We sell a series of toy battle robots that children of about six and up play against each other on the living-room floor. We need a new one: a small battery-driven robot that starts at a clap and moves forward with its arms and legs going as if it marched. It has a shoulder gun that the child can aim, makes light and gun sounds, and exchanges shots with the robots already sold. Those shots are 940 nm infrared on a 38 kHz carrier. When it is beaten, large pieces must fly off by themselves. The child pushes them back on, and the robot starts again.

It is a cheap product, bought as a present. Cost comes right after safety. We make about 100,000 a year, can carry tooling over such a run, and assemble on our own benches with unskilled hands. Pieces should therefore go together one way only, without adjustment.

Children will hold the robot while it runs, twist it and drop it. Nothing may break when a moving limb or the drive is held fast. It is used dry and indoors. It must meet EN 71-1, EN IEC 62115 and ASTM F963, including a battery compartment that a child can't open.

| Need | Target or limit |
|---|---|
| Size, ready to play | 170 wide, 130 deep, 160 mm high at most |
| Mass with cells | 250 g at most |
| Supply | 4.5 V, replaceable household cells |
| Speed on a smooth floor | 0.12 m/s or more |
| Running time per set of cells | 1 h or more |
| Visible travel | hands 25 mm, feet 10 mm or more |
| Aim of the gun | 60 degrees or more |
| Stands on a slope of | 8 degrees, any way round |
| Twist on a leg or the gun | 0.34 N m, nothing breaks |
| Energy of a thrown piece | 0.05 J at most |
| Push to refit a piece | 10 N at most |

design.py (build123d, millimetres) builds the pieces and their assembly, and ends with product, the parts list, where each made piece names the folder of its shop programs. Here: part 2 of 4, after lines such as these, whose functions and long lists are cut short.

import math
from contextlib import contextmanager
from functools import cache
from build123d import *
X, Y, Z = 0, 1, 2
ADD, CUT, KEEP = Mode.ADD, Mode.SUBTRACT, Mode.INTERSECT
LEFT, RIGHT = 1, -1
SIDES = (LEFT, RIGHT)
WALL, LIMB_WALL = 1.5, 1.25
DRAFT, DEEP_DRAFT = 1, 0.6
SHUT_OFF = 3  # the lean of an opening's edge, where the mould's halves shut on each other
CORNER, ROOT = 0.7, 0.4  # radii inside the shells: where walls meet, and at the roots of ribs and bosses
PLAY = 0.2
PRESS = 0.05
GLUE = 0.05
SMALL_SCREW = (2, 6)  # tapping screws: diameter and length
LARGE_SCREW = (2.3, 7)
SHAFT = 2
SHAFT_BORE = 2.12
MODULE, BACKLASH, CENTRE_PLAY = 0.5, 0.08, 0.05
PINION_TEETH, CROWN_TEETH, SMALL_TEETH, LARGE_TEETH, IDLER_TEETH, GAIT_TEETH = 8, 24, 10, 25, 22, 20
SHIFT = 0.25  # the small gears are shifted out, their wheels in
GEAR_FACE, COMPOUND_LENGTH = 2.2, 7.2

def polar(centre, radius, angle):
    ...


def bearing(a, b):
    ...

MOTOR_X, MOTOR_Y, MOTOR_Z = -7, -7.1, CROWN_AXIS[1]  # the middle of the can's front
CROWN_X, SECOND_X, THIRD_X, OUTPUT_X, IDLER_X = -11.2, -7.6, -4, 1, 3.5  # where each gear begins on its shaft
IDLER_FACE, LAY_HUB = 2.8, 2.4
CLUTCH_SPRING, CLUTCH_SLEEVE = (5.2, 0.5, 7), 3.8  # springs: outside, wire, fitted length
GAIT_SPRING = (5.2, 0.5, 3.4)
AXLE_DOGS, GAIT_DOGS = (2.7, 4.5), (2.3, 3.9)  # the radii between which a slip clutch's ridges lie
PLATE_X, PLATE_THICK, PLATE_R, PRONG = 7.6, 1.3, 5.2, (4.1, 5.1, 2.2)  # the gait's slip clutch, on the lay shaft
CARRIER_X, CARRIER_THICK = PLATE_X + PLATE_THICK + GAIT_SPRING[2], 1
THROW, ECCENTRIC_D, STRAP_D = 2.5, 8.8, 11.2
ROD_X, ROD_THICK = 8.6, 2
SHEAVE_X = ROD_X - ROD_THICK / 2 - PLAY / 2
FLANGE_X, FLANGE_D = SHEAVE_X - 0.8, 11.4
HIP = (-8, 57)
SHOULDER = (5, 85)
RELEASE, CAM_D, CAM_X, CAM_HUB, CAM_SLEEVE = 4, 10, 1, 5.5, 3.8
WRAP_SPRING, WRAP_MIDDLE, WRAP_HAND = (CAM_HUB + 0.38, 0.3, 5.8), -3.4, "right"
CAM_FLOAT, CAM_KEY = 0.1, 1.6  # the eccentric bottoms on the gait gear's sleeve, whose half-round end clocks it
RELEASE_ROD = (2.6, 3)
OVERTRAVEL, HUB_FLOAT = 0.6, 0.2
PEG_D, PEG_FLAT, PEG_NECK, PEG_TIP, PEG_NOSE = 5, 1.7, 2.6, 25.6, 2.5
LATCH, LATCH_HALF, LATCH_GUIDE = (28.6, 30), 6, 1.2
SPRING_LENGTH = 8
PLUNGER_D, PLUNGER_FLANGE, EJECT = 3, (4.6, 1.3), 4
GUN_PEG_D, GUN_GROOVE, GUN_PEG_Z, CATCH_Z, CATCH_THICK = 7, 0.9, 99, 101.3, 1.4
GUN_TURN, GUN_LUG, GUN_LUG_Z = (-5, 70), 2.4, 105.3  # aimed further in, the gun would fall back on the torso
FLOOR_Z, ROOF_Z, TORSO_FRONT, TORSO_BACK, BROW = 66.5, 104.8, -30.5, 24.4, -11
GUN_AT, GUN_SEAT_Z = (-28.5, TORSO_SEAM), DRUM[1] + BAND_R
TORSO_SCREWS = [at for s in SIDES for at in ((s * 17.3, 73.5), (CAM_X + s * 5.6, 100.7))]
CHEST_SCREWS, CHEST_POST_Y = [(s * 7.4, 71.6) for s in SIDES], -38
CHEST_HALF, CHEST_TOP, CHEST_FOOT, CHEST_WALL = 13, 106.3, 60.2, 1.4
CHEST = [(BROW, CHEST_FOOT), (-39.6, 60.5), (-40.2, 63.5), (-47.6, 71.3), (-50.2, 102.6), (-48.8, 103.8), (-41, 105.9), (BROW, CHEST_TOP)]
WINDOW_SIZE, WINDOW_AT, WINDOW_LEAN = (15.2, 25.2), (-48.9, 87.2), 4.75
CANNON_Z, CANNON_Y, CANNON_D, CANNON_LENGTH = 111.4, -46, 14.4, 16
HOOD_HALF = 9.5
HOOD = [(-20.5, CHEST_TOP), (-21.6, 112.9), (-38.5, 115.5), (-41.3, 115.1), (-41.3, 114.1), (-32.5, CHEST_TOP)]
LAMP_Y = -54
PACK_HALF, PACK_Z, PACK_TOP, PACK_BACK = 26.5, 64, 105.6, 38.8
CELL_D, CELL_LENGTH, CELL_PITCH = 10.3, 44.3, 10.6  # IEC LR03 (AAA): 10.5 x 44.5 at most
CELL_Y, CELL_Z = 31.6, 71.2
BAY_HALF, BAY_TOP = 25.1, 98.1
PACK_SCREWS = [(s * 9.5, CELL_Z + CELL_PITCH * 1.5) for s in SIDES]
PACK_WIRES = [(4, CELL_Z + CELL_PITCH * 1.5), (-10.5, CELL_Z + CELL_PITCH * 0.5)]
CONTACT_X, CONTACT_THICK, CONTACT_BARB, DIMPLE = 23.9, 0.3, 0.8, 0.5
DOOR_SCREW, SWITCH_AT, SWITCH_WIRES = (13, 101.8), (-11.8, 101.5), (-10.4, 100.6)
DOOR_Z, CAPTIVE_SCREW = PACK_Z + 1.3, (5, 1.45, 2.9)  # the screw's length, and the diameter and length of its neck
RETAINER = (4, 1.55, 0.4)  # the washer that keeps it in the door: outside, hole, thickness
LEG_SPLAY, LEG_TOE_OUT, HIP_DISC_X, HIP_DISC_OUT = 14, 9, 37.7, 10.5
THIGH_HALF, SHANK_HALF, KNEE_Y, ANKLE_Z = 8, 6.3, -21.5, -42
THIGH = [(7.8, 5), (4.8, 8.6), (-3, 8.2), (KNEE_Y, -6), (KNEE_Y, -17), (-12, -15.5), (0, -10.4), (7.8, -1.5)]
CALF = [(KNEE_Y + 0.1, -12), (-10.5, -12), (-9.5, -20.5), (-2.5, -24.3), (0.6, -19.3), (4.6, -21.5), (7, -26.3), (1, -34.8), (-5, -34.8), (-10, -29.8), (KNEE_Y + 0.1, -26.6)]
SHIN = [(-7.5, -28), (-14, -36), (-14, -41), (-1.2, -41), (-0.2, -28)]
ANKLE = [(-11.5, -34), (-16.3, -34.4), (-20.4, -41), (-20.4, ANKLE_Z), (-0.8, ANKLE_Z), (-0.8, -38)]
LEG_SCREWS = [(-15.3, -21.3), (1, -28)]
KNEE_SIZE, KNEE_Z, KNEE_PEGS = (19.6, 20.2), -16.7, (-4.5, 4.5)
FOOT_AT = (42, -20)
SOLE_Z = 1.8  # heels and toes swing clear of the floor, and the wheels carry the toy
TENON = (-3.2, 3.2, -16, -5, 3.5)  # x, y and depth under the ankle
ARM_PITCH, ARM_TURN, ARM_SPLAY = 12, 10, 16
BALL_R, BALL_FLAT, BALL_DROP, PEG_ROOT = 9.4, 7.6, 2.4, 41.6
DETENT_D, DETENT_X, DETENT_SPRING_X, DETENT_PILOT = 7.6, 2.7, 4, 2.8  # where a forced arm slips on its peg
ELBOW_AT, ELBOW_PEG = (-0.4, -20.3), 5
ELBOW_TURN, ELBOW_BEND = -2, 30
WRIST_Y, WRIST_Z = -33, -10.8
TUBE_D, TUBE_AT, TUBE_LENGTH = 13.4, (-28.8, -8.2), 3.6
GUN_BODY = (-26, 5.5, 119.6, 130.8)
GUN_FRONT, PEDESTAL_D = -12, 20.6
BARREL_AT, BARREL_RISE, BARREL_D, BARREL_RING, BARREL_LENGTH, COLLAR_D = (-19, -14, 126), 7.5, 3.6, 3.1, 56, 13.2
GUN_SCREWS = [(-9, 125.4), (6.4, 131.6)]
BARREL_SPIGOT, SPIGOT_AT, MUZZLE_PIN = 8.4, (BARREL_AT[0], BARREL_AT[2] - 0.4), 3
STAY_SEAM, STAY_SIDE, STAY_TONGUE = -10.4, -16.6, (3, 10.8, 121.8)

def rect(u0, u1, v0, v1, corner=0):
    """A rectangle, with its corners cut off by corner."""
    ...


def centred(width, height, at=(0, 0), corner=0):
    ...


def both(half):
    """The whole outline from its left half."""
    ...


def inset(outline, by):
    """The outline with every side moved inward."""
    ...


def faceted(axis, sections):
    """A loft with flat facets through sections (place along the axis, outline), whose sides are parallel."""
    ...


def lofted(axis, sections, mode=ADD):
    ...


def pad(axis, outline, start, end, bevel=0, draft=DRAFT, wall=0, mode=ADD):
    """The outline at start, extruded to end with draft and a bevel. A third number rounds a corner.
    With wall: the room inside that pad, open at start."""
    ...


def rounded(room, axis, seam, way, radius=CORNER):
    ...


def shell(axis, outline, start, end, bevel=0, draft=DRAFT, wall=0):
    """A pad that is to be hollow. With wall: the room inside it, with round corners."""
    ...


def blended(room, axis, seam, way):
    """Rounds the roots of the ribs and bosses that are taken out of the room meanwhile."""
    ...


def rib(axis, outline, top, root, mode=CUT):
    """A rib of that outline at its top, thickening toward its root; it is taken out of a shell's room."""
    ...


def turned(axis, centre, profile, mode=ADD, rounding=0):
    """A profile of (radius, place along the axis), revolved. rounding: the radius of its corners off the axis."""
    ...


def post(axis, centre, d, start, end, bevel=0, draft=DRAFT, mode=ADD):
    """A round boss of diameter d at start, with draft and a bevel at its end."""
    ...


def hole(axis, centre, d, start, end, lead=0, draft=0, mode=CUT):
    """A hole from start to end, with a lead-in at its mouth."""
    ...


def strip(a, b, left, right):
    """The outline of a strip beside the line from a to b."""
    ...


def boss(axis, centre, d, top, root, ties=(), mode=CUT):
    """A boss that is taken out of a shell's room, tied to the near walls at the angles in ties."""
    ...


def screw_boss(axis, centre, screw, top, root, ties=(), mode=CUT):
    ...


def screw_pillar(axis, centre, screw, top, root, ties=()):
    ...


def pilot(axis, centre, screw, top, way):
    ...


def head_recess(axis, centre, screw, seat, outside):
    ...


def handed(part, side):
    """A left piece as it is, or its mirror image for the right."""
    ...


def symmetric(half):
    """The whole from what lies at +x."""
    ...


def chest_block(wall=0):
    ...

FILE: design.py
@cache
def skin_chest():
    with BuildPart() as half:
        add(chest_block())
        pad(X, [(-37, 103), (-40.5, 103.6), (-46.6, 98), (-45.2, 72.4), (-41.6, 68.4), (-37, 72.2)], 11.2, 14.4, 1)  # cheek
        pad(X, [(-32.4, 92.4), (-35.8, 92.4), (-35.8, 71.6), (-40.2, 67.6), (-39, 65.4), (-32.4, 72)], 12.3, 13.7, 0.6)
        pad(X, [(-11.4, 100.6), (-11.4, 90.6), (-31, 90.6), (-31, 92.6)], 12.4, 13.6, 0.5)
        pad(X, [(-41, 61), (-40.6, 64), (-46.8, 70.6), (-45, 70.6), (-38.2, 64.4), (-38.2, 61)], 10.8, 13.2, 0.3)  # jaw
        lofted(Y, [(-39.4, both([(6.2, 60.6), (7.6, 64), (7.6, 70)])), (-42.6, both([(6.1, 60.7), (7.5, 64.1), (7.5, 69.9)]))])
        with Locations(Pos(0, -43.9, 67.4) * Rot(X=43.5)):  # chin
            pad(Y, both([(3.4, -6.6), (7.2, -1.4), (7.2, 3.6)]), 0.6, -1.3, 0.7, 2)
        pad(Z, rect(7, 11, -20.3, BROW), CHEST_TOP - 0.8, 110.4, 0.6)  # hump
        pad(X, [(-10.6, 106.2), (-18.6, 110.6), (-10.6, 110.6)], 6, 12, draft=0, mode=CUT)
        pad(Z, rect(-HOOD_HALF + 1.6, HOOD_HALF - 1.6, -29, -22.6), CHEST_TOP - 0.6, CHEST_TOP + 1.5, 0.3)  # locates the hood
        pad(Z, rect(-HOOD_HALF - 0.3, HOOD_HALF + 0.3, -33, -20.3), CHEST_TOP - 0.6, CHEST_TOP, draft=0)
        hole(Z, (0, -25.8), 3.2, 110, CHEST_TOP - 2.2, draft=DRAFT)
    return symmetric(half.part)


def make_chest():
    width, height = WINDOW_SIZE
    with BuildPart() as room:
        add(chest_block(CHEST_WALL))
        for at in CHEST_SCREWS:
            screw_boss(Y, at, LARGE_SCREW, CHEST_POST_Y, -50)
    with BuildPart() as chest:
        add(skin_chest())
        add(room.part, mode=CUT)
        lofted(Y, [(TORSO_FRONT - 0.05, rect(-16, 16, FLOOR_Z - 0.2, 90.5)), (0, rect(-16, 16, FLOOR_Z - 0.8, 91.9))], CUT)  # steps round the torso
        pad(Y, rect(-16, 16, 55, 70), -24, 0, draft=0, mode=CUT)
        pad(Y, centred(width, height, (0, WINDOW_AT[1])), -45.9, -52, mode=CUT)
        for at in CHEST_SCREWS:
            pilot(Y, at, (LARGE_SCREW[0], 6.2), CHEST_POST_Y, -1)
    return chest.part


def make_window():
    width, height = WINDOW_SIZE
    with BuildPart() as window:
        pad(Z, centred(width + 2.4, height + 1, (0, 0.6)), 0, -1.2)
        pad(Z, centred(width - 0.5, height - 0.4), 0, 0.8, 0.5)
    return window.part


# ---- Cannon, whose lens is the infrared lamp


@cache
def hood_block(wall=0):
    side = [(-20.3, 103), HOOD[1], HOOD[2], (-48, HOOD[2][1]), (-48, 103)] if wall else HOOD
    with BuildPart() as block:
        pad(Z, rect(-HOOD_HALF, HOOD_HALF, -50, -10), CHEST_TOP, 120, wall=wall)
        pad(X, inset(side, wall), -12, 12, draft=0, mode=KEEP)
    return block.part


@cache
def skin_hood():
    with BuildPart() as half:
        add(hood_block())
        pad(Z, rect(4.4, 7.4, -37, -24.6), 113, 117.4, 0.8)  # sights
        pad(X, [(-24, 113.6), (-29, 117.5), (-24, 117.5)], 4, 8, draft=0, mode=CUT)
        for k in range(3):
            y, z = -23.3 - 2.4 * k, 107.6 + 0.3 * k
            pad(X, [(y, z), (y - 1.2, z), (y - 3, z + 4), (y - 1.8, z + 4)], HOOD_HALF + 0.1, HOOD_HALF - 0.6, mode=CUT)
    return symmetric(half.part)


def make_hood():
    with BuildPart() as hood:
        add(skin_hood())
        add(hood_block(WALL), mode=CUT)
    return hood.part


def make_cannon_body():
    z, half = CANNON_Z, HOOD_HALF - WALL - 0.2
    with BuildPart() as body:
        lofted(Z, [(h, rect(-half + d, half - d, -31.4 + d, -29.2 - d)) for h, d in ((CHEST_TOP, 0.07), (z - 0.5, 0), (z + 0.8, 0.05))])
        for s in SIDES:
            post(Y, (s * 5.4, z - 1), 4.2, -31, -38.4, 0.5)
        pad(Y, rect(-5.4, 5.4, z - 2.2, z + 0.2), -31, -37.6, draft=0)
        post(Y, (0, z - 1), 4.6, -31, -43, draft=0)
        turned(Y, (0, z), [(0, -39), (1.4, -39), (2.3, -41.3), (3.5, -42.4), (3.6, -43), (5.3, -44.6), (5.3, CANNON_Y), (4.6, CANNON_Y), (4.6, CANNON_Y - 2), (0, CANNON_Y - 2)])
        with BuildPart() as saddle:  # stands on the chest's brow
            pad(Z, rect(-2.4, 2.4, CANNON_Y + 0.1, CHEST[6][0] - 0.2), z - 2, 103)
            pad(X, [(y, h + GLUE) for y, h in (CHEST[5], CHEST[6])] + [(CHEST[6][0], 100), (CHEST[5][0], 100)], -3, 3, draft=0, mode=CUT)
        add(saddle.part)
        hole(Y, (0, z - 1), 2.4, -29, -43.4, draft=DEEP_DRAFT)
        turned(Y, (0, z), [(0, -43), (2.2, -43), (3.4, CANNON_Y), (3.5, CANNON_Y - 2), (0, CANNON_Y - 2)], CUT)
    return body.part


@cache
def skin_cannon_head():
    r, h = CANNON_D / 2, CANNON_LENGTH
    with BuildPart() as head:
        turned(Z, (0, 0), [(0, 0), (5.6, 0), (6.1, 0.8), (6.15, 3.4), (6.6, 3.5), (6.65, 5.6), (6.9, 5.8), (6.95, 8), (r, 8.6), (r - 0.05, 13), (r - 0.6, 14.7), (r - 1.5, h),
                           (5.2, h), (5.1, h - 0.7), (4, h - 0.7), (3.9, h), (3.2, h + 0.2), (3, h - 0.2), (0, h - 0.2)])
        with PolarLocations(0, 12):
            pad(Z, rect(6.17, 8, -1.1, 1.1), 3.3, 5.3, draft=1.5, mode=CUT)
        with PolarLocations(0, 24, start_angle=7.5):
            pad(Z, rect(6.67, 8, -0.5, 0.5), 5.5, 7.7, draft=1.5, mode=CUT)
        with PolarLocations(0, 16, start_angle=11.25):
            pad(Z, rect(3.9, 5.2, -0.45, 0.45), h - 0.8, h - 0.3, draft=0)
        with PolarLocations(0, 4, start_angle=45):
            pad(Z, rect(5, 6.6, -0.4, 0.4), h + 0.1, h - 0.7, draft=0, mode=CUT)
    return head.part


def make_cannon_head():
    seat = CANNON_Y - LAMP_Y + 1
    with BuildPart() as head:
        add(skin_cannon_head())
        turned(Z, (0, 0), [(0, 0), (4.7, 0), (4.5, 11.5), (3.7, 11.5), (3.65, seat), (0, seat)], CUT)
        hole(Z, (0, 0), 5 + 2 * GLUE, CANNON_LENGTH, seat - 0.1, draft=-DRAFT)  # seat of a 5 mm lamp
    return head.part


# ---- Backpack with the battery bay

PACK = both([(PACK_HALF - 2, PACK_Z), (PACK_HALF, PACK_Z + 2), (PACK_HALF, 99), (17, PACK_TOP)])


@cache
def skin_backpack():
    with BuildPart() as pack:
        pad(Y, PACK, PACK_BACK, TORSO_BACK, 0.6, DEEP_DRAFT)
        pad(Y, both([(21, BAY_TOP + 1.2), (16.4, PACK_TOP - WALL)]), TORSO_BACK - 0.1, PACK_BACK - WALL, draft=DEEP_DRAFT, mode=CUT)
        for x, _ in TORSO_SCREWS[1::2]:  # ramps, on which the mould's halves shut in the driver's way
            lofted(Y, [(TORSO_BACK - 0.1, rect(x - 2.3, x + 2.3, BAY_TOP + 0.45, BAY_TOP + 2)), (PACK_BACK - WALL, rect(x - 2.15, x + 2.15, BAY_TOP + 1.25, BAY_TOP + 2))], CUT)
        rib(Y, centred(1.2, 6, (SWITCH_AT[0] - SLIDE_SWITCH_L / 2 - 0.7, SWITCH_AT[1] - 0.4)), PACK_BACK - 5, PACK_BACK - 1, ADD)  # the switch lies against this
        for s in SIDES:  # jaws for the nut
            rib(Y, centred(1.2, 6, (DOOR_SCREW[0] + s * 2.7, DOOR_SCREW[1])), PACK_BACK - 4, PACK_BACK - 1, ADD)
            pad(Z, centred(6.6, 2.4, (s * 12, PACK_BACK - 2.4)), PACK_Z - 0.1, PACK_Z + 1.9, mode=CUT)  # slots for the door's hooks
    return pack.part


def make_backpack():
    floor = TORSO_BACK + WALL + 0.3
    with BuildPart() as pack:
        add(skin_backpack())
        pad(Y, rect(-BAY_HALF, BAY_HALF, PACK_Z + WALL, BAY_TOP), PACK_BACK + 0.01, floor, draft=DEEP_DRAFT, mode=CUT)
        for x0, x1 in ((-19, -15), (-13.5, -0.7), (0.7, 13.5), (15, 19)):  # leaves ribs on which the cells lie
            pad(Y, rect(x0, x1, PACK_Z + 2 * WALL, BAY_TOP - 1), floor + 0.1, floor - 0.5, mode=CUT)
        for s in SIDES:  # slots for the contacts
            slot = (s * (CONTACT_X - 1), s * CONTACT_X)
            pad(Y, rect(*slot, PACK_Z + 1, BAY_TOP + 0.5), floor - 0.1, floor + 1.4, draft=0)
            for k, end in ((0, -1), (2, 1)):
                z = CELL_Z + k * CELL_PITCH
                corner = [(slot[0], 6.2), (slot[0], 3.5), (slot[1], 3.5), (slot[1], 4.4), (s * (BAY_HALF + 0.5), 4.4), (s * (BAY_HALF + 0.5), 6.2)]
                pad(Y, [(x, z + end * h) for x, h in corner], floor - 0.1, CELL_Y + 1, draft=DEEP_DRAFT)
            pad(Y, centred(2.6, 1.6, (s * (CONTACT_X + 0.2), CELL_Z + CELL_PITCH * (1 + s / 2))), floor - 0.1, CELL_Y + 1, draft=DEEP_DRAFT)
            for k in range(3):  # the contacts' barbs bite into these ribs
                z = CELL_Z + k * CELL_PITCH
                pad(Y, rect(s * (CONTACT_X + CONTACT_BARB - 0.1), s * (BAY_HALF + 0.5), z - 0.7, z + 0.7), floor - 0.1, CELL_Y + 4.4, draft=DEEP_DRAFT)
        for x, z in TORSO_SCREWS:  # the driver's way to the torso's screws
            hole(Y, (x, z), 4.8, PACK_BACK + 1, TORSO_BACK - 1, draft=0.3)
            if z > BAY_TOP:
                pad(Y, rect(x - 1.6, x + 1.6, BAY_TOP - 1, z), PACK_BACK + 1, floor, draft=DEEP_DRAFT, mode=CUT)
        for at in PACK_SCREWS:
            hole(Y, at, LARGE_SCREW[0] + 0.2, TORSO_BACK - 1, floor + 1)
        for at in PACK_WIRES:
            hole(Y, at, 3, TORSO_BACK - 1, floor + 1)
        hole(Y, DOOR_SCREW, 2.2, PACK_BACK + 1, PACK_BACK - 2)
        pad(Y, centred(SLIDE_SWITCH_LEVER_X + SLIDE_SWITCH_TRAVEL + 1, SLIDE_SWITCH_LEVER_Y + 1, SWITCH_AT), PACK_BACK + 0.1, PACK_BACK - 2, mode=CUT)
    return pack.part


def make_battery_door():
    """Its foot ends level with the wall that the hooks grip, so it swings open about that wall's edge and lifts out."""
    ear = [(DOOR_SCREW[0] + x, z) for x, z in both([(5.5, 99.2), (3.5, 105)])]
    outline = [(-PACK_HALF + 1, DOOR_Z), (PACK_HALF - 1, DOOR_Z), (PACK_HALF, DOOR_Z + 1), (PACK_HALF, 99.2), *ear, (-PACK_HALF, 99.2), (-PACK_HALF, DOOR_Z + 1)]
    with BuildPart() as door:
        pad(Y, outline, PACK_BACK, PACK_BACK + WALL, 0.7)
        for s in SIDES:
            pad(X, [(PACK_BACK, PACK_Z + 1.7), (PACK_BACK - 1.4, PACK_Z + 1.7), (PACK_BACK - 1.4, PACK_Z + 0.7), (PACK_BACK - 2.5, PACK_Z + 0.7), (PACK_BACK - 2.5, PACK_Z + 2.8), (PACK_BACK, PACK_Z + 2.8)], s * 9.2, s * 14.8, draft=0)
            pad(Y, centred(6.6, 2.4, (s * 12, PACK_Z + 0.5)), PACK_BACK, PACK_BACK + 2, draft=0, mode=CUT)
            pad(Y, rect(s * 8, s * 9.4, CELL_Z - 2, BAY_TOP - 2), PACK_BACK, CELL_Y + 5.35)  # keeps the cells down
            pad(Y, rect(s * (CONTACT_X - 0.6), s * (CONTACT_X + 0.7), CELL_Z - 2, BAY_TOP - 2), PACK_BACK, CELL_Y + 5.4)  # and the contacts
        for k in range(4):
            pad(Y, centred(14, 1.2, (0, 86 + 2.6 * k)), PACK_BACK + WALL - 0.1, PACK_BACK + WALL + 0.5, 0.25)
        hole(Y, DOOR_SCREW, 2.2, PACK_BACK - 1, PACK_BACK + 2)
        hole(Y, DOOR_SCREW, RETAINER[0] + 2 * PLAY, PACK_BACK - 1, PACK_BACK + RETAINER[2])
    return door.part


# ---- Legs: two halves, a knee plate and a foot


def leg_frame(side):
    return Pos(side * HIP_DISC_X, *HIP) * Rot(Z=side * LEG_TOE_OUT) * Rot(Y=-side * LEG_SPLAY) * Pos(-side * HIP_DISC_OUT, 0, 0)


def foot_frame(side):
    return Pos(side * FOOT_AT[0], FOOT_AT[1], 0) * Rot(Z=side * LEG_TOE_OUT)


def hip_in_leg():
    """The hip's own axes, seen from the left leg."""
    return leg_frame(LEFT).inverse() * Pos(0, *HIP)


HIP_KEY, HIP_SCREW_X = (30.2, 33.8), 35.4  # the wedge at the spindle's end and the screw's seat, along the hip axis
HIP_COLLAR = (8, 18, 20.6)


def hip_key(grow=0, mode=ADD):
    """A wedge that draws both along the hip axis and along the leg's own x."""
    lofted(X, [(HIP_KEY[0], centred(5.2 + grow, 5.8 + grow)), (HIP_KEY[1], centred(3.8 + grow, 3.8 + grow))], mode)


def tenon(grow=0):
    """The ankle's tenon across the leg: its sides stand upright on the floor."""
    x0, x1, _, _, depth = TENON
    lean = math.tan(math.radians(LEG_SPLAY))
    return [(x0 - grow + lean, ANKLE_Z + 1), (x1 + grow + lean, ANKLE_Z + 1), (x1 + grow - lean * depth, ANKLE_Z - depth), (x0 - grow - lean * depth, ANKLE_Z - depth)]


@cache
def ankle_tenon(way):
    with BuildPart() as part:
        pad(X, rect(*TENON[2:4], ANKLE_Z - TENON[4] + 0.1, ANKLE_Z + 0.5), 0, way * 6)
        pad(Y, tenon(), -20, 0, draft=0, mode=KEEP)
    return part.part


def on_hip_axis(x):
    """Where the hip axis, at x from the middle of the robot, runs through the left leg."""
    return tuple((hip_in_leg() * Pos(x, 0, 0)).position)[1:]


@cache
def skin_leg(way):
    """way: 1 the outer half, -1 the inner."""
    out = lambda x: way * x
    slope = lambda distance: polar(THIGH[3], distance, bearing(THIGH[3], THIGH[2]))
    with BuildPart() as leg:
        pad(X, THIGH, 0, out(THIGH_HALF), 1)
        pad(X, CALF, 0, out(SHANK_HALF), 0.7)
        pad(X, SHIN, 0, out(SHANK_HALF - 0.5), 0.5)
        pad(X, ANKLE, 0, out(SHANK_HALF + 0.1), 0.4)
        add(ankle_tenon(way))
        for start, width in [(1.5, 6.6)] if way > 0 else [(1.5, 2), (9, 4.6)]:  # armour on the thigh
            pad(X, strip(slope(start), slope(22), 0.7, -1), 0, out(width), 0.5)
        with Locations(Pos(0, *SHIN[1]) * Rot(X=bearing(SHIN[1], SHIN[0]))):
            for x in (0, out(3.4)):  # rams on the shin
                pad(Z, rect(x - 1.1, x + 1.1, 1, 9.5), -0.5, 0.9, 0.5)
        for y in (-7.2, -4.6, -2):
            pad(X, [(y - 0.5, -33), (y + 0.7, -33), (y + 0.2, -38.5), (y - 1, -38.5)], out(SHANK_HALF - 0.8), out(SHANK_HALF - 0.05))
        if way > 0:
            turned(X, (0, 0), [(0, 7), (5.9, 7), (5.8, 9.4), (5.3, 9.5), (5.2, HIP_DISC_OUT), (4.7, HIP_DISC_OUT + 0.5), (3.9, HIP_DISC_OUT + 0.5), (3.7, 9), (0, 9)])
            for angle in (45, 135, 225, 315):
                with Locations(Rot(X=angle)):
                    pad(X, rect(3.3, 5.4, -0.6, 0.6), HIP_DISC_OUT + 0.6, HIP_DISC_OUT - 0.1, mode=CUT)
            with Locations(hip_in_leg()):
                hole(X, (0, 0), 4.4, HIP_SCREW_X, HIP_SCREW_X + 2.4, draft=-18)
            pad(X, [(-2.2, -3.5), (-4.6, -1.6), (-19, -13), (-17.4, -15.2), (-15.4, -14.8)], THIGH_HALF - 0.6, THIGH_HALF + 1.3, 0.6)  # strut
            pad(X, [(-7.2, 3), (-15.6, -3.4), (-14.6, -7.6), (-6.6, -1.4)], THIGH_HALF + 0.1, THIGH_HALF - 0.5, mode=CUT)
            post(X, LEG_SCREWS[1], 7, SHANK_HALF - 0.8, SHANK_HALF + 1.3, 0.4)
            with Locations(Pos(0, *LEG_SCREWS[1]) * Rot(X=35)):
                pad(X, centred(1, 8), SHANK_HALF + 1.4, SHANK_HALF + 0.6, mode=CUT)
        else:
            for at in LEG_SCREWS:
                post(X, at, 6.6, -SHANK_HALF + 0.8, -SHANK_HALF - 0.6, 0.3)
                head_recess(X, at, SMALL_SCREW, -WALL, -THIGH_HALF - 1)
            y, z = on_hip_axis(19.6)
            pad(X, [(y - 4.4, z - 4.4, 4), (y + 7, z - 4.4), (y + 7, z + 7), (y - 4.4, z + 7)], -THIGH_HALF - 1, -2.2, draft=SHUT_OFF, mode=CUT)  # lets the spindle in
        pad(X, rect(-40, 20, -60, 20), 0, out(-20), draft=0, mode=CUT)
    return leg.part


SHANK_ROOM = [(-19.9, -12), (-12, -12), (-11, -21.4), (-2, -26.2), (1.2, -21.5), (3.4, -22.6), (5.3, -26.2), (0.2, -33.3), (-2.3, -33.3), (-2.3, -40.5), (-18.3, -40.5), (-15.4, -35.8), (-11.9, -35.6), (-7.8, -30), (-9.4, -28.4), (-19.9, -25.5)]


def make_leg(way, side):
    out = lambda x: way * x
    with BuildPart() as room:
        pad(X, THIGH, 0, out(THIGH_HALF), 1, wall=WALL)
        pad(X, SHANK_ROOM, out(-1), out(SHANK_HALF - 0.5 - LIMB_WALL))
        for at, ties in zip(LEG_SCREWS, ([0] * (way < 0), [-35] if way > 0 else [-35, 145])):
            (screw_boss if way > 0 else screw_pillar)(X, at, SMALL_SCREW, 0, out(THIGH_HALF), ties)
        if way > 0:
            boss(X, on_hip_axis(HIP_KEY[1] - 1), 8.4, 4.4, THIGH_HALF)
    with BuildPart() as leg:
        add(skin_leg(way))
        add(room.part, mode=CUT)
        for z in KNEE_PEGS:
            hole(Y, (0, KNEE_Z + z), 2.6, KNEE_Y - 1, KNEE_Y + 2.1)
        for at in LEG_SCREWS:
            if way > 0:
                pilot(X, at, (SMALL_SCREW[0], SHANK_HALF - 1.1), 0, 1)
            else:
                hole(X, at, SMALL_SCREW[0] + 0.2, 1, -2)
        if way > 0:
            with Locations(hip_in_leg()):
                hip_key(2 * GLUE, CUT)
            hole(X, on_hip_axis(HIP_SCREW_X - 0.8), 2.8, 5, 9.5)
    return handed(leg.part, side)


@cache
def skin_knee_plate():
    with BuildPart() as plate:
        pad(Z, [(*p, 2) for p in centred(*KNEE_SIZE)], 0, 2.4, 0.7)
        pad(Z, centred(KNEE_SIZE[0] - 3, KNEE_SIZE[1] - 2.6, corner=1), 2.3, 2.9, 0.4)
        lofted(Z, [(2.8, rect(-7.6, 7.6, -8.3, 8.1, 1.2)), (5, rect(-6.2, 6.2, -6.9, 6.2, 1))])
        pad(Z, rect(-4.4, 4.4, -9.6, 4, 0.8), 5.1, 4.1, draft=8, mode=CUT)
        for k in range(6):  # louvres
            y = 3.7 - 1.6 * k
            pad(X, [(y, 4), (y - 1.2, 4.9), (y - 1.4, 4.9), (y - 1.5, 4)], -4.4, 4.4, draft=0)
    return plate.part


def make_knee_plate():
    with BuildPart() as plate:
        add(skin_knee_plate())
        pad(Z, rect(-5.6, 5.6, -7.4, 7, 1), 0, 2.7, 1, mode=CUT)
        for y in KNEE_PEGS:
            post(Z, (0, y), 2.6 - 2 * GLUE, 2.8, -1.8, 0.3, DEEP_DRAFT)
    return plate.part


FOOT_CORE = rect(-10, 8, -16, 13, 1.5)
OUTER_TOE = [(3.4, -29), (12.8, -26), (12.6, -2.4), (3, -2)]
INNER_TOE = [(-13.7, -22.7), (-4.6, -25.7), (-4, -8), (-12.4, -8)]
SIDE_TOE = [(-18.6, -14.8), (-9, -14.8), (-9, 3), (-16.6, 3)]
HEEL_SPUR = [(15.6, 14.4), (12.4, 17), (3, 10), (7.6, 5.6)]


def foot_block(plan, side_view, bevel, wall):
    """A block that is drafted up from its plan and cut to its side view."""
    with BuildPart() as block:
        pad(Z, plan, SOLE_Z, 30, draft=bevel, wall=wall)
        pad(X, inset(side_view, wall), min(x for x, _ in plan) - 1, 20, draft=DEEP_DRAFT, mode=KEEP)
    return block.part


def foot_blocks(wall=0):
    inner_top = [(-7, 9.5)] if wall else [(-10, 8.6), (-7, 8.6)]
    side_tip = [(-16, -3), (-16, 6.5)] if wall else [(-15.2, -3), (-15, 5.4), (-14, 6.7)]
    for plan, side_view, draft in (
        (FOOT_CORE, [(-17.6, -3), (-15.8, 7.6), (-11.6, 13.4), (-8, 16.4), (11.5, 16.4), (13.4, 9), (13.4, -3)], 2),
        (OUTER_TOE, [(-31, -3), (-25.4, 5.6), (-14, 7.2), (-1, 8), (-1, -3)], 6),
        (INNER_TOE, [(-27.4, -3), (-22, 4.9), *inner_top, (-7, -3)], 4),
        (SIDE_TOE, [*side_tip, (-11.4, 6.9), (-5, 12.4), (0, 12.4), (3.4, 8), (3.4, -3)], 2),
    ):
        with BuildPart() as block:
            add(foot_block(plan, side_view, draft, wall))
            with Locations(foot_frame(LEFT).inverse() * leg_frame(LEFT)):  # the deck on which the leg stands
                pad(Z, rect(-20, 20, -40, 20), ANKLE_Z - wall, ANKLE_Z + 15, draft=0, mode=CUT)
        add(rounded(block.part, Z, SOLE_Z - 1, 1, wall / 2) if wall else block.part)


@cache
def skin_foot():
    with BuildPart() as foot:
        foot_blocks()
        pad(Z, HEEL_SPUR, SOLE_Z, 8.4, 1.2, 2)
        pad(Z, [(12.6, 11.8), (10.2, 13.8), (3.6, 9.8), (7.4, 6.2)], 7, 11.4, 0.8, 2)
        pad(Z, rect(-5.4, 4.6, -19, -14), SOLE_Z, 8.1, 1.2, 3)
        pad(Z, [(4.4, -21.6), (11, -20), (11, -17), (4.4, -18.6)], 5.5, 7.5, 0.6, 3)  # ridge on the outer toe
        add(foot_block(rect(-7.7, 4.9, -16.7, -11), [(-24.5, -3), (-12.3, 13.8), (-10, 12.4), (-10, -3)], 2, 0))  # instep panel
        with Locations(Pos(-1.4, -13.7, 10.5) * Rot(X=54)):
            lofted(Z, [(0.9, rect(-4.7, 4.7, -2.4, 2.3)), (0.1, rect(-4.6, 4.6, -2.2, 1))], CUT)
        post(Y, (-8.4, 6.7), 4.9, -9, -19.8, 0.4)  # toe cannon
        hole(Y, (-8.4, 7), 2.4, -19.9, -18.4)
        turned(X, (-1, 14.3), [(0, 6.6), (5.4, 6.8), (5.9, 7.3), (5.8, 9.6), (5.2, 10.2), (3.2, 10.4), (3, 11), (1.8, 11), (1.6, 9.6), (0, 9.6)])  # ankle discs
        for angle in (135, 160, 185):
            with Locations(Pos(0, -1, 14.3) * Rot(X=angle)):
                pad(X, rect(4.9, 6.5, -0.5, 0.5), 10.6, 8.4, mode=CUT)
        post(X, (-3.4, 9.6), 8, 6.5, 9.4, 0.5)
        pad(X, [(1.4, 13), (5.4, 13.8), (5, 11), (1.6, 8.6), (0, 10)], 7, 11, 0.4)
    return foot.part

def make_foot(side):
    with BuildPart() as room:
        foot_blocks(LIMB_WALL)
    with BuildPart() as heel:
        pad(Z, inset(HEEL_SPUR, 1.4), SOLE_Z - 0.1, 7)
    with BuildPart() as foot:
        add(skin_foot())
        add(room.part, mode=CUT)
        add(rounded(heel.part, Z, SOLE_Z, 1, ROOT), mode=CUT)
        with Locations(foot_frame(LEFT).inverse() * leg_frame(LEFT)):
            pad(Y, tenon(2 * GLUE), TENON[2] - 2 * GLUE, TENON[3] + 2 * GLUE, draft=0, mode=CUT)
    return handed(foot.part, side)


# ---- Arms: upper arm, forearm and fist, on a peg that latches in the shoulder hub


def peg_frame(side):
    """At the peg's root, turned so that x runs into the shoulder ball."""
    return Pos(side * PEG_ROOT, *SHOULDER) * Rot(X=-ARM_PITCH) * Rot(Z=side * ARM_TURN)


def arm_frame(side):
    return peg_frame(side) * Pos(side * BALL_FLAT, 0, -BALL_DROP) * Rot(Y=-side * ARM_SPLAY)


def forearm_frame(side):
    return arm_frame(side) * Pos(side * ELBOW_AT[0], 0, ELBOW_AT[1]) * Rot(Z=side * ELBOW_TURN) * Rot(X=ELBOW_BEND)


def detent(grow=0, mode=ADD):
    """The peg's journal in the upper arm, and its flange with two ridges that a spring holds in a groove."""
    r, flange, seat = PEG_D / 2 + grow, DETENT_D / 2 + 2 * grow, DETENT_SPRING_X + CLUTCH_SPRING[2]
    sleeve, tip = CLUTCH_SLEEVE / 2, DETENT_PILOT / 2 + grow
    turned(X, (0, 0), [(0, -1), (r, -1), (r, DETENT_X), (flange, DETENT_X), (flange, DETENT_SPRING_X + 8 * grow), (sleeve, DETENT_SPRING_X + 8 * grow),
                       (sleeve, seat - 0.7), (tip, seat - 0.7), (tip, seat + 1.7 + 8 * grow), (0, seat + 1.7 + 8 * grow)], mode)
    ridge = [(DETENT_X + 0.1, 0.9), (DETENT_X - 0.5 - grow, 0.3 - grow), (DETENT_X - 0.5 - grow, grow - 0.3), (DETENT_X + 0.1, -0.9)]
    pad(Y, ridge, 0.2 - flange, flange - 0.2, draft=0, mode=mode)


UPPER_ARM = rect(-7.4, 5.6, -14.8, -3)
ARM_PINS = [(0, -3.6), (-1, -11)]


def upper_arm_blocks(wall=0):
    r = BALL_R - wall
    turned(Y, (0, 0), [(0, bool(wall)), (r, bool(wall)), (r - 0.2, -3), (r - 0.9, -6), (r - 2.2, -8.6 + wall), (0, -8.6 + wall)])
    pad(Y, UPPER_ARM, 0, -8.4, 1.4, wall=wall)
    pad(Y, rect(-6, 4.6, ELBOW_AT[1], -11), 0, -6.6, 1.4, wall=wall)
    pad(Y, rect(2, 8.6, -13.6, -4), 0, -10, 1, wall=wall)
    with Locations(arm_frame(LEFT).inverse() * peg_frame(LEFT)):
        lofted(Y, [(2, rect(-8, wall - 0.03, -12, 12)), (-12, rect(-8, wall + 0.2, -12, 12))], CUT)


@cache
def skin_upper_arm():
    """The left front half. Mirrored, it is the left back half; both serve the right arm the other way round."""
    with BuildPart() as arc:  # the groove over the dome
        turned(Y, (0, -0.6), [(2.35, -10.1), (2.95, -10.1), (3.05, -11.2), (2.25, -11.2)])
        pad(Y, [(0, -0.6), (5, 3), (0, 6), (-5, 0.6)], -10, -12, draft=0, mode=KEEP)
    with BuildPart() as arm:
        upper_arm_blocks()
        turned(Y, (0, -0.6), [(0, -8), (7, -8), (6.9, -9.4), (6.5, -9.8), (5.9, -9.8), (5.7, -9), (5.4, -9), (5, -9.9), (4.2, -10.2), (4.1, -9.8), (3.9, -9.8), (3.6, -10.5), (2, -10.9), (0, -11)])
        add(arc.part, mode=CUT)
        pad(Y, strip(*(polar((0, -0.6), r, 215) for r in (5.6, 7.4)), 0.8, -0.8), -10, -9.05, mode=CUT)  # gap in the ring
        pad(Y, rect(-5.2, 1.4, -13.2, -8.4), -8.2, -9.1, 0.4)
        pad(Y, rect(-3.2, -0.2, -15.8, -14), -6.4, -8, 0.3)
        pad(Y, rect(-4, 2.4, -18.8, -16.6), -6.4, -7.3, 0.4)
        turned(X, (0, 0.8), [(0, 7), (4, 7), (3.9, 10.8), (3.4, 11.4), (0, 11.4)])
        post(Z, (ELBOW_AT[0], 0), ELBOW_PEG, ELBOW_AT[1] + 0.5, ELBOW_AT[1] - 4, 0.4, draft=0)
        pad(Y, rect(-20, 20, -40, 20), 0, 20, draft=0, mode=CUT)
    return arm.part


def make_upper_arm(way):
    """way: -1 with pins (left front, right back), 1 with sockets."""
    with BuildPart() as room:
        upper_arm_blocks(LIMB_WALL)
        for at in ARM_PINS:
            post(Y, at, 3.8, 0, -10, draft=-DRAFT, mode=CUT)
        with Locations(arm_frame(LEFT).inverse() * peg_frame(LEFT)):
            seat = DETENT_SPRING_X + CLUTCH_SPRING[2]
            rib(Y, rect(0, DETENT_X, -4.6, 6), 0, -10)
            rib(Y, rect(seat, seat + 1.3, -3.2, 8), 0, -10)
    with BuildPart() as arm:
        add(skin_upper_arm())
        add(room.part, mode=CUT)
        hole(X, (0, 0.8), 5, 11.5, 10.4)
        with Locations(arm_frame(LEFT).inverse() * peg_frame(LEFT)):
            detent(PLAY / 2, CUT)
        for at in ARM_PINS:
            if way < 0:
                post(Y, at, 1.8, -0.5, 2.2, 0.3, draft=0)
            else:
                hole(Y, at, 1.8 + 2 * GLUE, 0, -2.8)
    return arm.part if way < 0 else arm.part.mirror(Plane.XZ)


def make_arm_peg(side):
    """A flat and a groove key it, so that the arm goes only into its own shoulder, the right way up."""
    r, neck, groove = PEG_D / 2, PEG_NECK / 2, LATCH[1] + OVERTRAVEL
    profile = [(0, PEG_TIP), (neck, PEG_TIP), (r, PEG_TIP + PEG_NOSE), (r, LATCH[0]), (neck, LATCH[0]), (neck, groove), (r, groove + 0.7), (r, PEG_ROOT - 0.4), (0, PEG_ROOT - 0.4)]
    with BuildPart() as peg:
        turned(X, (0, 0), [(radius, x - PEG_ROOT) for radius, x in profile])
        with Locations(Rot(X=ARM_PITCH)):
            pad(X, rect(-PEG_FLAT, 4, -4, 4), -20, 1, draft=0, mode=KEEP)
            pad(X, peg_key(PLAY), -20, 1, draft=0, mode=CUT)
        with Locations(Rot(Z=ARM_TURN)):
            detent()
    return handed(peg.part, side)


FOREARM = [(4.6, -2.6), (-4.9, 2.6), (-8, 1), (-19, -0.2), (-21, -12.4), (-4, -11), (3, -9.6), (6, -5.6)]
FOREARM_PINS = [(-9, -5.6), (-23.5, WRIST_Z)]
WRIST_DRUM, WRIST_R, WRIST_TENON = (-24.8, WRIST_Z + 0.4), 8.9, (3, 4.6)


def forearm_blocks(way, wall=0):
    r, x = WRIST_R - wall, (7.4 if way > 0 else 5.2) - wall
    pad(X, FOREARM, 0, way * 5.2, 1, wall=wall)
    turned(X, WRIST_DRUM, [(0, -way * bool(wall)), (r, -way * bool(wall)), (r - 0.15, way * (x - 2.4)), (r - 0.7, way * (x - 0.9)), (r - 1.8, way * x), (0, way * x)])
    pad(X, rect(WRIST_Y, -24, WRIST_Z - 6.6, WRIST_Z + 6.6), 0, way * 5, 0.5, wall=wall)
    pad(X, rect(-40, WRIST_Y + wall, -30, 10), -way * bool(wall), way * 10, draft=-DEEP_DRAFT, mode=CUT)


@cache
def skin_forearm(way):
    with BuildPart() as arm:
        forearm_blocks(way)
        pad(X, rect(WRIST_Y - 2.9, WRIST_Y + 1, WRIST_Z - WRIST_TENON[1], WRIST_Z + WRIST_TENON[1]), 0, way * WRIST_TENON[0], 0.3, draft=0)  # the fist goes over this
        for k in range(3):  # cleats on top
            y, z = -9.6 - 3.2 * k, 0.8 - 0.35 * k
            pad(X, [(y + 1.4, z - 0.5), (y + 1.2, z + 0.9), (y - 0.6, z + 0.7), (y - 1.4, z - 0.7)], 0, way * 3.8, 0.3)
        if way > 0:
            post(X, (-7.4, -6.4), 8.4, 4.5, 7.2, 0.6)
            post(X, (-7.4, -6.4), 5, 7, 8.4, 0.4)
            hole(X, (-7.4, -6.4), 2.4, 8.5, 7.4)
            post(X, (-11, -1.8), 3.6, 4, 6.6, 0.4)
            post(X, WRIST_DRUM, 13.6, 6.8, 9, 0.8)
            post(X, (WRIST_DRUM[0] + 0.8, WRIST_Z + 0.6), 10, 8.8, 11.2, 0.8)
            pad(X, rect(-26, -20.4, WRIST_Z - 0.6, WRIST_Z + 0.6), 11.3, 10.5, mode=CUT)
    return arm.part


def make_forearm(way, side):
    with BuildPart() as room:
        forearm_blocks(way, LIMB_WALL)
        if way > 0:
            post(X, (WRIST_DRUM[0] + 0.8, WRIST_Z + 0.6), 7.4, 4, 9.2)
        for at in FOREARM_PINS:
            post(X, at, 3.8, 0, way * 11, draft=-DRAFT, mode=CUT)
    with BuildPart() as arm:
        add(skin_forearm(way))
        add(room.part, mode=CUT)
        with Locations(Rot(X=-ELBOW_BEND)):
            hole(Z, (0, 0), ELBOW_PEG + 2 * GLUE, 1, -4.2)
            pad(X, rect(-10, 10, 0, 6), 0, way * 9, draft=-DRAFT, mode=CUT)
        for at in FOREARM_PINS:
            if way > 0:
                post(X, at, 1.8, 0.5, -2.2, 0.3, draft=0)
            else:
                hole(X, at, 1.8 + 2 * GLUE, 0, -2.8)
        if way < 0 and side == LEFT:
            hole(X, TUBE_AT, 2.6, -6, -2)
    return handed(arm.part, side)


@cache
def skin_fist():
    """From the wrist, along -y."""
    with BuildPart() as fist:
        pad(Y, rect(-4.6, 5.6, -6.6, 6.6), 0, -9)
        for s in SIDES:  # two fingers, each with its knuckle
            finger = [(0, -4.8, 0.3, 6.9), (-8.2, -4.7, 0.45, 6.8), (-10.6, -3.2, 0.6, 5.9), (-11.8, 2.2, 0.7, 5.4)]
            lofted(Y, [(y, rect(x, 5.4 + y / 60, s * inner, s * outer)) for y, x, inner, outer in finger])
            pad(Y, centred(3.2, 2.8, (3.4, s * 3.2)), -10, -12.9, 0.5)
        pad(Y, rect(4.2, 7.2, -7.8, 7.8), 0, -10.4, 0.8)  # back of the hand
        pad(Y, rect(-5.15, 1.4, 5, 8.1), 0, -7.4, 1)  # thumb
    return fist.part


def make_fist(side):
    x, z = WRIST_TENON
    with BuildPart() as fist:
        add(skin_fist())
        pad(Y, centred(2 * (x + GLUE), 2 * (z + GLUE)), 0.1, -3, draft=0, mode=CUT)
        pad(Y, rect(-x + 0.3, x, -z, z), -2.9, -7.8, 1, mode=CUT)
    return handed(fist.part, side)


def make_wrist_tube():
    r = TUBE_D / 2
    with BuildPart() as tube:
        turned(Z, (0, 0), [(0, 0), (r, 0), (r - 0.1, TUBE_LENGTH - 0.3), (r - 0.4, TUBE_LENGTH), (r - 1.1, TUBE_LENGTH), (r - 1.2, 1.3), (0, 1.3)])
        post(Z, (0, 0), 2.6 - 2 * GLUE, 0, -1.6, 0.3, draft=0)
    return tube.part


# ---- Gun: x and y from the pedestal's axis, z from the floor


def barrel_frame():
    """At the root of the barrels, z along them."""
    return Pos(*BARREL_AT) * Rot(X=90 - BARREL_RISE)


GUN_BOX = [(-12.4, 120.6, 2), (9.4, 120.6, 2), (11.4, 138, 2), (-11, 138, 2)]
GUN_NECK = ((8, 7.4), 118.5, 122.6)  # the pedestal's neck: its section and its ends
GUN_PLUNGER_Z = GUN_NECK[2] - SPRING_LENGTH - PLUNGER_FLANGE[1]


def gun_blocks(way, wall=0):
    x0, x1, z0, z1 = GUN_BODY
    if way < 0:  # its roof rises toward the seam, for draft
        breech = faceted(Y, [(bool(wall), inset(rect(x0, x1, z0 - 0.9, z1), wall)), (GUN_FRONT + wall, inset(rect(x0 + 0.4, x1 - 0.3, z0, z1 - 0.3), wall))])
        add(rounded(breech, Y, 0, way) if wall else breech)
        shell(Y, [p[:2] for p in GUN_BOX] if wall else GUN_BOX, 0, -15.6, 0.9, wall=wall)
    else:
        shell(Y, rect(x0, x1, z0 - 0.9, z1), 0, 4.4, 1.6, wall=wall)
        shell(Y, GUN_BOX, 0, 5, 1.6, wall=wall)
        shell(Y, rect(-17.6, 5, z0 - 0.9, 128.6), 0, 19, 1.6, wall=wall)  # receiver


@cache
def barrel_spigot(grow=0, end=-1):
    """It runs through the whole depth of the gun's front half; a flat clocks it."""
    start, (x, z) = BARREL_AT[1] - 1.6, SPIGOT_AT
    with BuildPart() as spigot:
        post(Y, SPIGOT_AT, BARREL_SPIGOT + 2 * grow, start, end, 0.4 * (not grow), DEEP_DRAFT)
        pad(Y, rect(x - 6, x + 6, z - 3.6 - grow, z + 6), start, end + 1, draft=DEEP_DRAFT, mode=KEEP)
    return spigot.part


@cache
def skin_gun(way):
    x0 = GUN_BODY[0]
    with BuildPart() as gun:
        gun_blocks(way)
        pad(Y, rect(x0 - 1.2, x0 + 2, 122.4, 127.2), 0, 3.8 if way > 0 else GUN_FRONT - 0.8, 0.5)  # rail
        post(Y, SPIGOT_AT, 11.6, 0, 4.3 if way > 0 else GUN_FRONT - 3.2, 0.6, DEEP_DRAFT)
        if way < 0:
            with Locations(barrel_frame()):
                pad(Z, centred(16, 16), 0, 5, draft=0, mode=CUT)
            add(barrel_spigot(GLUE, 0.1), mode=CUT)
            pad(Y, [(-8.6, 122.8, 1.6), (7.2, 122.8, 1.6), (8.8, 136, 1.6), (-7.6, 136, 1.6)], -15.7, -15, mode=CUT)
            pad(Y, [(-7.5, 123.9, 1), (6.1, 123.9, 1), (7.5, 134.9, 1), (-6.6, 134.9, 1)], -14.9, -15.7, 0.3)
            pad(X, [(-15.8, 131), (-15.1, 138.2), (-15.8, 138.2)], -12, 12, draft=0, mode=CUT)  # the box's face breaks back at the top
            pad(Y, rect(-17.4, -11.4, 117.8, 120), 0, -10.6, 0.6)
            for k in (1, 2):  # steps under the breech
                pad(Y, rect(-16.2 + 0.2 * k, -12.8 - 0.2 * k, 117.8 - 0.9 * k, 118), 0, -10.6 + 2.4 * k, 0.3)
        else:
            for at in GUN_SCREWS:
                head_recess(Y, at, SMALL_SCREW, WALL, 20)
    return gun.part


def make_gun(way):
    neck, z0, z1 = GUN_NECK
    with BuildPart() as room:
        gun_blocks(way, WALL)
        with blended(room, Y, 0, way):
            rib(Y, rect(-0.7, 0.7, z0, 140), 0, way * 20)  # seat of the ejector's spring
            if way > 0:
                rib(Y, centred(2.6, 8, (GUN_SCREWS[0][0], GUN_BODY[2])), 0, 20)
        for at, ties in zip(GUN_SCREWS, ([90] * (way > 0), [0])):
            (screw_pillar if way > 0 else screw_boss)(Y, at, SMALL_SCREW, 0, way * 20, ties)
        if way > 0:
            rib(Y, rect(STAY_SEAM - STAY_TONGUE[0] - 1.3, STAY_SEAM - STAY_TONGUE[0], 118, STAY_TONGUE[2]), 0, 20)  # the stay's tongue lies between this and the pillar's web
        else:
            boss(Y, SPIGOT_AT, BARREL_SPIGOT + 3, 0, -20)
    with BuildPart() as gun:
        add(skin_gun(way))
        add(room.part, mode=CUT)
        pad(Y, centred(neck[0] + 0.4, 2 * (z1 - z0), (0, z0)), 0, way * (neck[1] + PLAY) / 2, draft=DEEP_DRAFT, mode=CUT)
        for at in GUN_SCREWS:
            if way > 0:
                hole(Y, at, SMALL_SCREW[0] + 0.2, -1, 2)
            else:
                pilot(Y, at, SMALL_SCREW, 0, -1)
        if way > 0:
            pad(Y, rect(STAY_SEAM - STAY_TONGUE[0] - GLUE, STAY_SEAM + GLUE, 117, STAY_TONGUE[2] + 0.1), -1, STAY_TONGUE[1] + 0.1, draft=0, mode=CUT)
    return gun.part


def make_pedestal():
    r, peg, groove = PEDESTAL_D / 2, GUN_PEG_D / 2, GUN_PEG_D / 2 - GUN_GROOVE
    neck, z0, z1 = GUN_NECK
    flange = lambda z: [(r - 1.8, z), (r, z + 0.9), (r, z + 2.7), (r - 1.5, z + 4)]
    with BuildPart() as pedestal:
        turned(Z, (0, 0), [(0, GUN_PEG_Z), (peg - 1.1, GUN_PEG_Z), (peg, GUN_PEG_Z + 2), (peg, CATCH_Z), (groove, CATCH_Z), (groove, CATCH_Z + CATCH_THICK + 0.5), (peg, CATCH_Z + CATCH_THICK + 1),
                           (peg, GUN_SEAT_Z + OVERTRAVEL), *flange(GUN_SEAT_Z + 0.7), *flange(GUN_SEAT_Z + 5.4), (r - 2, z0), (0, z0)])
        pad(Y, rect(-GUN_LUG / 2, GUN_LUG / 2, GUN_LUG_Z, GUN_SEAT_Z + 1), 0, 5.4, draft=0)  # stops the turn
        hole(Z, (0, 0), 2 * r - 6.6, z0, GUN_SEAT_Z + 2.2, draft=DRAFT)
        pad(Z, centred(*neck, corner=1), z1, GUN_SEAT_Z + 1, draft=-DEEP_DRAFT)
        hole(Z, (0, 0), PLUNGER_D + 0.45, GUN_PEG_Z, GUN_PLUNGER_Z, draft=DEEP_DRAFT)
        hole(Z, (0, 0), PLUNGER_FLANGE[0] + 0.4, z1, GUN_PLUNGER_Z - EJECT, draft=DEEP_DRAFT)
    return pedestal.part


STAY = [(0.1, 118.6), (11, 118.6), (10, 115), (14.6, 108.6), (18.4, 106), (18.4, 100), (8, 100), (7, 104.4), (0.1, 112.6)]
STAY_FOOT = [(11.4, 99.4), (11.4, 104), (19.6, 104.6), (20, 100.4), (19.2, 99.4), (20, 98), (16.6, 95), (12.2, 95.6)]
STAY_SHIELD = [(10.6, 113.6), (11.8, 114.6), (15.2, 109.4), (19.8, 105.6), (19.8, 96.6), (18.2, 96.6), (18.2, 104.8), (14, 108.3)]


@cache
def skin_stay():
    side = STAY_SIDE
    with BuildPart() as stay:
        pad(X, STAY, STAY_SEAM, side, 0.8)
        pad(X, STAY_FOOT, STAY_SEAM, -22, 0.5)
        pad(X, [(19.2, 103.8), (14.2, 103.8), (14.4, 108.2), (19.8, 108.8)], STAY_SEAM, -19.6, 0.5)
        for at, d in (((6.8, 110.4), 4.6), ((13, 105.4), 4.6), ((3.2, 115.8), 3.6)):  # pivots
            post(X, at, d, side + 1, side - 2, 0.4)
            hole(X, at, d - 2.4, side - 2.1, side - 1)
        pad(X, strip((3.2, 115.8), (13, 104), 0.7, -0.7), side + 0.5, side - 1, 0.3)
        pad(X, rect(0.1, STAY_TONGUE[1], 118, STAY_TONGUE[2]), STAY_SEAM, STAY_SEAM - STAY_TONGUE[0], draft=0)
        pad(X, STAY_SHIELD, STAY_SEAM, 3, 0.3, DEEP_DRAFT)  # reaches in behind the pedestal
        pad(X, rect(17, 21, 95, 101.8), 4, -1, mode=CUT)  # clears the backpack
    return stay.part


def make_stay():
    with BuildPart() as stay:
        add(skin_stay())
        pad(X, STAY, STAY_SEAM, STAY_SIDE, wall=WALL, mode=CUT)
        pad(X, [(13, 97), (16.1, 96.6), (17.9, 98.6), (17.9, 103), (13, 102.6)], STAY_SEAM, -20.4, mode=CUT)
    return stay.part


def make_barrels():
    r, half = COLLAR_D / 2, BARREL_D / 2
    with BuildPart() as cluster:
        with PolarLocations(BARREL_RING, 4):
            post(Z, (0, 0), BARREL_D, 0, BARREL_LENGTH, draft=0)
        pad(Z, [(y, x) for x, y in both([(half - 0.03, -BARREL_RING), (half + 0.05, 0), (half - 0.03, BARREL_RING)])], 0, BARREL_LENGTH, draft=0)  # web
        turned(Z, (0, 0), [(0, 0), (5.2, 0), (5.2, 0.6), (5, 0.9), (0, 1)])
        for z, radius in ((31.4, r - 0.5), (34.6, r)):
            turned(Z, (0, 0), [(0, z - 0.2), (radius - 0.5, z), (radius, z + 0.5), (radius, z + 1.4), (radius - 0.5, z + 1.9), (0, z + 2.1)])
        pad(Z, centred(MUZZLE_PIN, MUZZLE_PIN), BARREL_LENGTH, BARREL_LENGTH + 1.4, 0.3, draft=0)
    with BuildPart() as barrels:
        add(barrel_spigot())
        with Locations(barrel_frame()):
            pad(Z, centred(16, 16), 0, 5, draft=0, mode=CUT)
            add(cluster.part)
        hole(Y, SPIGOT_AT, 4.4, 0, BARREL_AT[1] + 0.8, draft=DEEP_DRAFT)
    return barrels.part


def make_muzzle():
    r = COLLAR_D / 2
    with BuildPart() as muzzle:
        turned(Z, (0, 0), [(0, 0), (r - 0.6, 0), (r, 0.6), (r, 2), (r - 0.6, 2.6), (0, 2.6)])
        with PolarLocations(BARREL_RING + 0.2, 4):
            post(Z, (0, 0), BARREL_D, 2.5, 6, 0.3)
            post(Z, (0, 0), 2.7, 5.9, 7.4, 0.3)
        post(Z, (0, 0), 3.6, 2.5, 4.2, 0.4)
        with PolarLocations(0, 2, start_angle=45, angular_range=180):  # ribs between the muzzles
            pad(Z, centred(10, 0.9), 2.5, 3.9, 0.2)
        pad(Z, centred(MUZZLE_PIN + 2 * GLUE, MUZZLE_PIN + 2 * GLUE), 0, 1.6, draft=0, mode=CUT)
    return muzzle.part


# ---- Gears and shafts, each along its own z


def teeth(count, shift, start, end):
    """Involute teeth of 20 degrees, the first on +x."""
    angle = math.radians(20)
    involute = lambda a: math.tan(a) - a
    pitch = MODULE * count / 2
    base, root = pitch * math.cos(angle), pitch - MODULE * (1.25 - shift)
    tip = pitch + MODULE * (shift + (0.95 if count <= SMALL_TEETH else 1))
    half = (math.pi / 2 + 2 * shift * math.tan(angle)) / count - BACKLASH / pitch / 4 + involute(angle)
    flank = lambda r, k, way: polar((0, 0), r, 360 * k / count + way * math.degrees(half - involute(math.acos(min(base / r, 1)))))
    radii = [max(base, root), (max(base, root) + tip) / 2, tip]
    with BuildSketch(Plane.XY.offset(start)) as outline:
        with BuildLine():
            for k in range(count):
                ThreePointArc([flank(r, k, -1) for r in radii])
                Line(flank(tip, k, -1), flank(tip, k, 1))
                ThreePointArc([flank(r, k, 1) for r in radii])
                Polyline([flank(r, *side) for r, side in ((base, (k, 1)), (root, (k, 1)), (root, (k + 1, -1)), (base, (k + 1, -1))) if r >= root])
        make_face()
    extrude(outline.sketch, end - start)


def meshed(count, mate_count, mate_angle, centre, mate_centre):
    """The angle of a gear's first tooth at which it lies in mesh with its mate."""
    line = bearing(mate_centre, centre)
    return line + 180 - (180 - mate_count * (line - mate_angle)) / count


def on_shaft(x, axis, angle=0):
    """A place on a cross shaft, with the piece's own x turned by angle from +y."""
    return Pos(x, *axis) * Rot(Y=90) * Rot(Z=angle + 90)


def make_motor_pinion():
    with BuildPart() as pinion:
        teeth(PINION_TEETH, SHIFT, 0, 3.5)
        hole(Z, (0, 0), SHAFT - PRESS, 0, 3.5, lead=0.15)  # on the motor's smooth shaft; tighter, it splits with age
    return pinion.part


def make_crown_gear():
    pitch, plane = MODULE * CROWN_TEETH / 2, MOTOR_X - MODULE * PINION_TEETH / 2 - CROWN_X - CENTRE_PLAY
    face, top, slope = plane - 0.6, plane + 0.35, math.tan(math.radians(20))
    tooth = lambda half: both([(half + (plane - face + 0.1) * slope, face - 0.1), (half - (top - plane) * slope, top)])
    with BuildPart() as crown:
        post(Z, (0, 0), 2 * pitch + 1.4, 0, face, draft=0)
        with PolarLocations(0, CROWN_TEETH):
            lofted(X, [(pitch - 0.3, tooth(0.26)), (pitch + 0.65, tooth(0.26))])
        teeth(SMALL_TEETH, SHIFT, face, THIRD_X - CROWN_X - PLAY)
        hole(Z, (0, 0), SHAFT_BORE, 0, 8)
    return crown.part


def make_compound_gear():
    with BuildPart() as gear:
        teeth(LARGE_TEETH, -SHIFT, 0, GEAR_FACE)
        teeth(SMALL_TEETH, SHIFT, GEAR_FACE, COMPOUND_LENGTH)
        hole(Z, (0, 0), SHAFT_BORE, 0, COMPOUND_LENGTH)
    return gear.part


def dogs(radii, grow=0, mode=ADD):
    """A slip clutch's four shallow ridges, on z = 0."""
    with PolarLocations(0, 4):
        pad(X, [(-0.9 - grow, -0.1), (0.9 + grow, -0.1), (0.2 + grow, 0.4 + grow), (-0.2 - grow, 0.4 + grow)], radii[0] - 2 * grow, radii[1] + 2 * grow, draft=0, mode=mode)


def make_axle_gear():
    with BuildPart() as gear:
        teeth(LARGE_TEETH, -SHIFT, 0, GEAR_FACE)
        dogs(AXLE_DOGS, 0.03, CUT)
        hole(Z, (0, 0), CLUTCH_SLEEVE + SHAFT_BORE - SHAFT, 0, GEAR_FACE)
    return gear.part


def make_clutch_hub():
    end = GEAR_FACE + CLUTCH_SPRING[2]
    with BuildPart() as hub:
        post(Z, (0, 0), 9.6, 0, -1.2)
        post(Z, (0, 0), CLUTCH_SLEEVE, 0, end, 0.3, DEEP_DRAFT)
        dogs(AXLE_DOGS)
        hole(Z, (0, 0), SHAFT - PRESS, -1.2, end, lead=0.3)
    return hub.part


def make_clutch_collar():
    with BuildPart() as collar:
        post(Z, (0, 0), 6.4, 0, 2.6, 0.4)
        hole(Z, (0, 0), SHAFT - PRESS, 0, 2.6, lead=0.3)
    return collar.part


def make_lay_wheel():
    """Turns the lay shaft, and with it the carrier and plate of the gait's clutch."""
    with BuildPart() as wheel:
        teeth(LARGE_TEETH, -SHIFT, 0, GEAR_FACE)
        post(Z, (0, 0), 4.2, 0, -LAY_HUB, 0.3)
        hole(Z, (0, 0), SHAFT - PRESS, -LAY_HUB, GEAR_FACE, lead=0.3)
    return wheel.part


def make_lay_pinion():
    """Loose on the lay shaft: only its ridges drive it."""
    length = PLATE_X - OUTPUT_X - GEAR_FACE
    with BuildPart() as pinion:
        teeth(SMALL_TEETH, SHIFT, -length, -1)
        post(Z, (0, 0), 2 * GAIT_DOGS[1] + 0.2, -1, 0, draft=0)
        dogs(GAIT_DOGS)
        hole(Z, (0, 0), SHAFT_BORE, -length, 0)
    return pinion.part


def make_clutch_plate():
    inner, _, width = PRONG
    with BuildPart() as plate:
        post(Z, (0, 0), 2 * PLATE_R, 0, PLATE_THICK, draft=0)
        dogs(GAIT_DOGS, 0.03, CUT)
        with PolarLocations(0, 4, start_angle=45):
            pad(Z, rect(inner - 0.1, PLATE_R + 1, -width / 2 - 0.05, width / 2 + 0.05), -1, 2, draft=0, mode=CUT)
        hole(Z, (0, 0), SHAFT_BORE, 0, PLATE_THICK)
    return plate.part


def make_clutch_carrier():
    """The spring stands on its floor, and the plate slides on its four prongs."""
    inner, outer, width = PRONG
    hub = 0.7 - GAIT_SPRING[2]
    with BuildPart() as carrier:
        post(Z, (0, 0), 2 * PLATE_R + 0.1, 0, CARRIER_THICK, draft=0)
        post(Z, (0, 0), CLUTCH_SLEEVE, 0, hub, 0.3, DEEP_DRAFT)
        with PolarLocations(0, 4, start_angle=45):
            pad(Z, rect(inner, outer, -width / 2, width / 2), 0, PLATE_X + 0.1 - CARRIER_X, 0.2, DEEP_DRAFT)
        hole(Z, (0, 0), SHAFT - PRESS, CARRIER_THICK, hub, lead=0.3)
    return carrier.part


def make_idler():
    with BuildPart() as idler:
        teeth(IDLER_TEETH, -SHIFT, 0, IDLER_FACE)
        post(Z, (0, 0), 4, IDLER_FACE, ROD_X + ROD_THICK / 2 - IDLER_X, draft=DEEP_DRAFT)
        hole(Z, (0, 0), SHAFT - PRESS, 0, 7, lead=0.3)
    return idler.part


def eccentric():
    """The flange and sheave of one connecting rod, about the gait shaft along z.
    The flange is concentric: it always covers the idler's teeth, and keeps them from the sheave."""
    end = SHEAVE_X + ROD_THICK + PLAY
    post(Z, (0, 0), FLANGE_D, FLANGE_X, SHEAVE_X, draft=0)
    post(Z, (THROW, 0), ECCENTRIC_D, SHEAVE_X, end, 0.3, draft=0)
    hole(Z, (THROW + 1.4, 0), 3.8, end, SHEAVE_X + 0.9, draft=DRAFT)


def make_gait_gear():
    face, shoulder = IDLER_X - 0.1, CAM_X + RELEASE_ROD[0] / 2 + CAM_FLOAT / 2
    with BuildPart() as gear:
        teeth(GAIT_TEETH, SHIFT, face, FLANGE_X)
        post(Z, (0, 0), CAM_HUB, face, shoulder, draft=0)
        post(Z, (0, 0), CAM_SLEEVE, shoulder, WRAP_MIDDLE - CAM_KEY, 0.2, DEEP_DRAFT)
        pad(Z, rect(-3, 0, -3, 3), WRAP_MIDDLE, WRAP_MIDDLE - 2 * CAM_KEY, draft=0, mode=CUT)
        eccentric()
        hole(Z, (0, 0), SHAFT - PRESS, SHEAVE_X + ROD_THICK + PLAY, shoulder, lead=0.3)
        hole(Z, (0, 0), SHAFT + 0.02, shoulder, WRAP_MIDDLE - 2 * CAM_KEY, draft=-DEEP_DRAFT)
    return gear.part
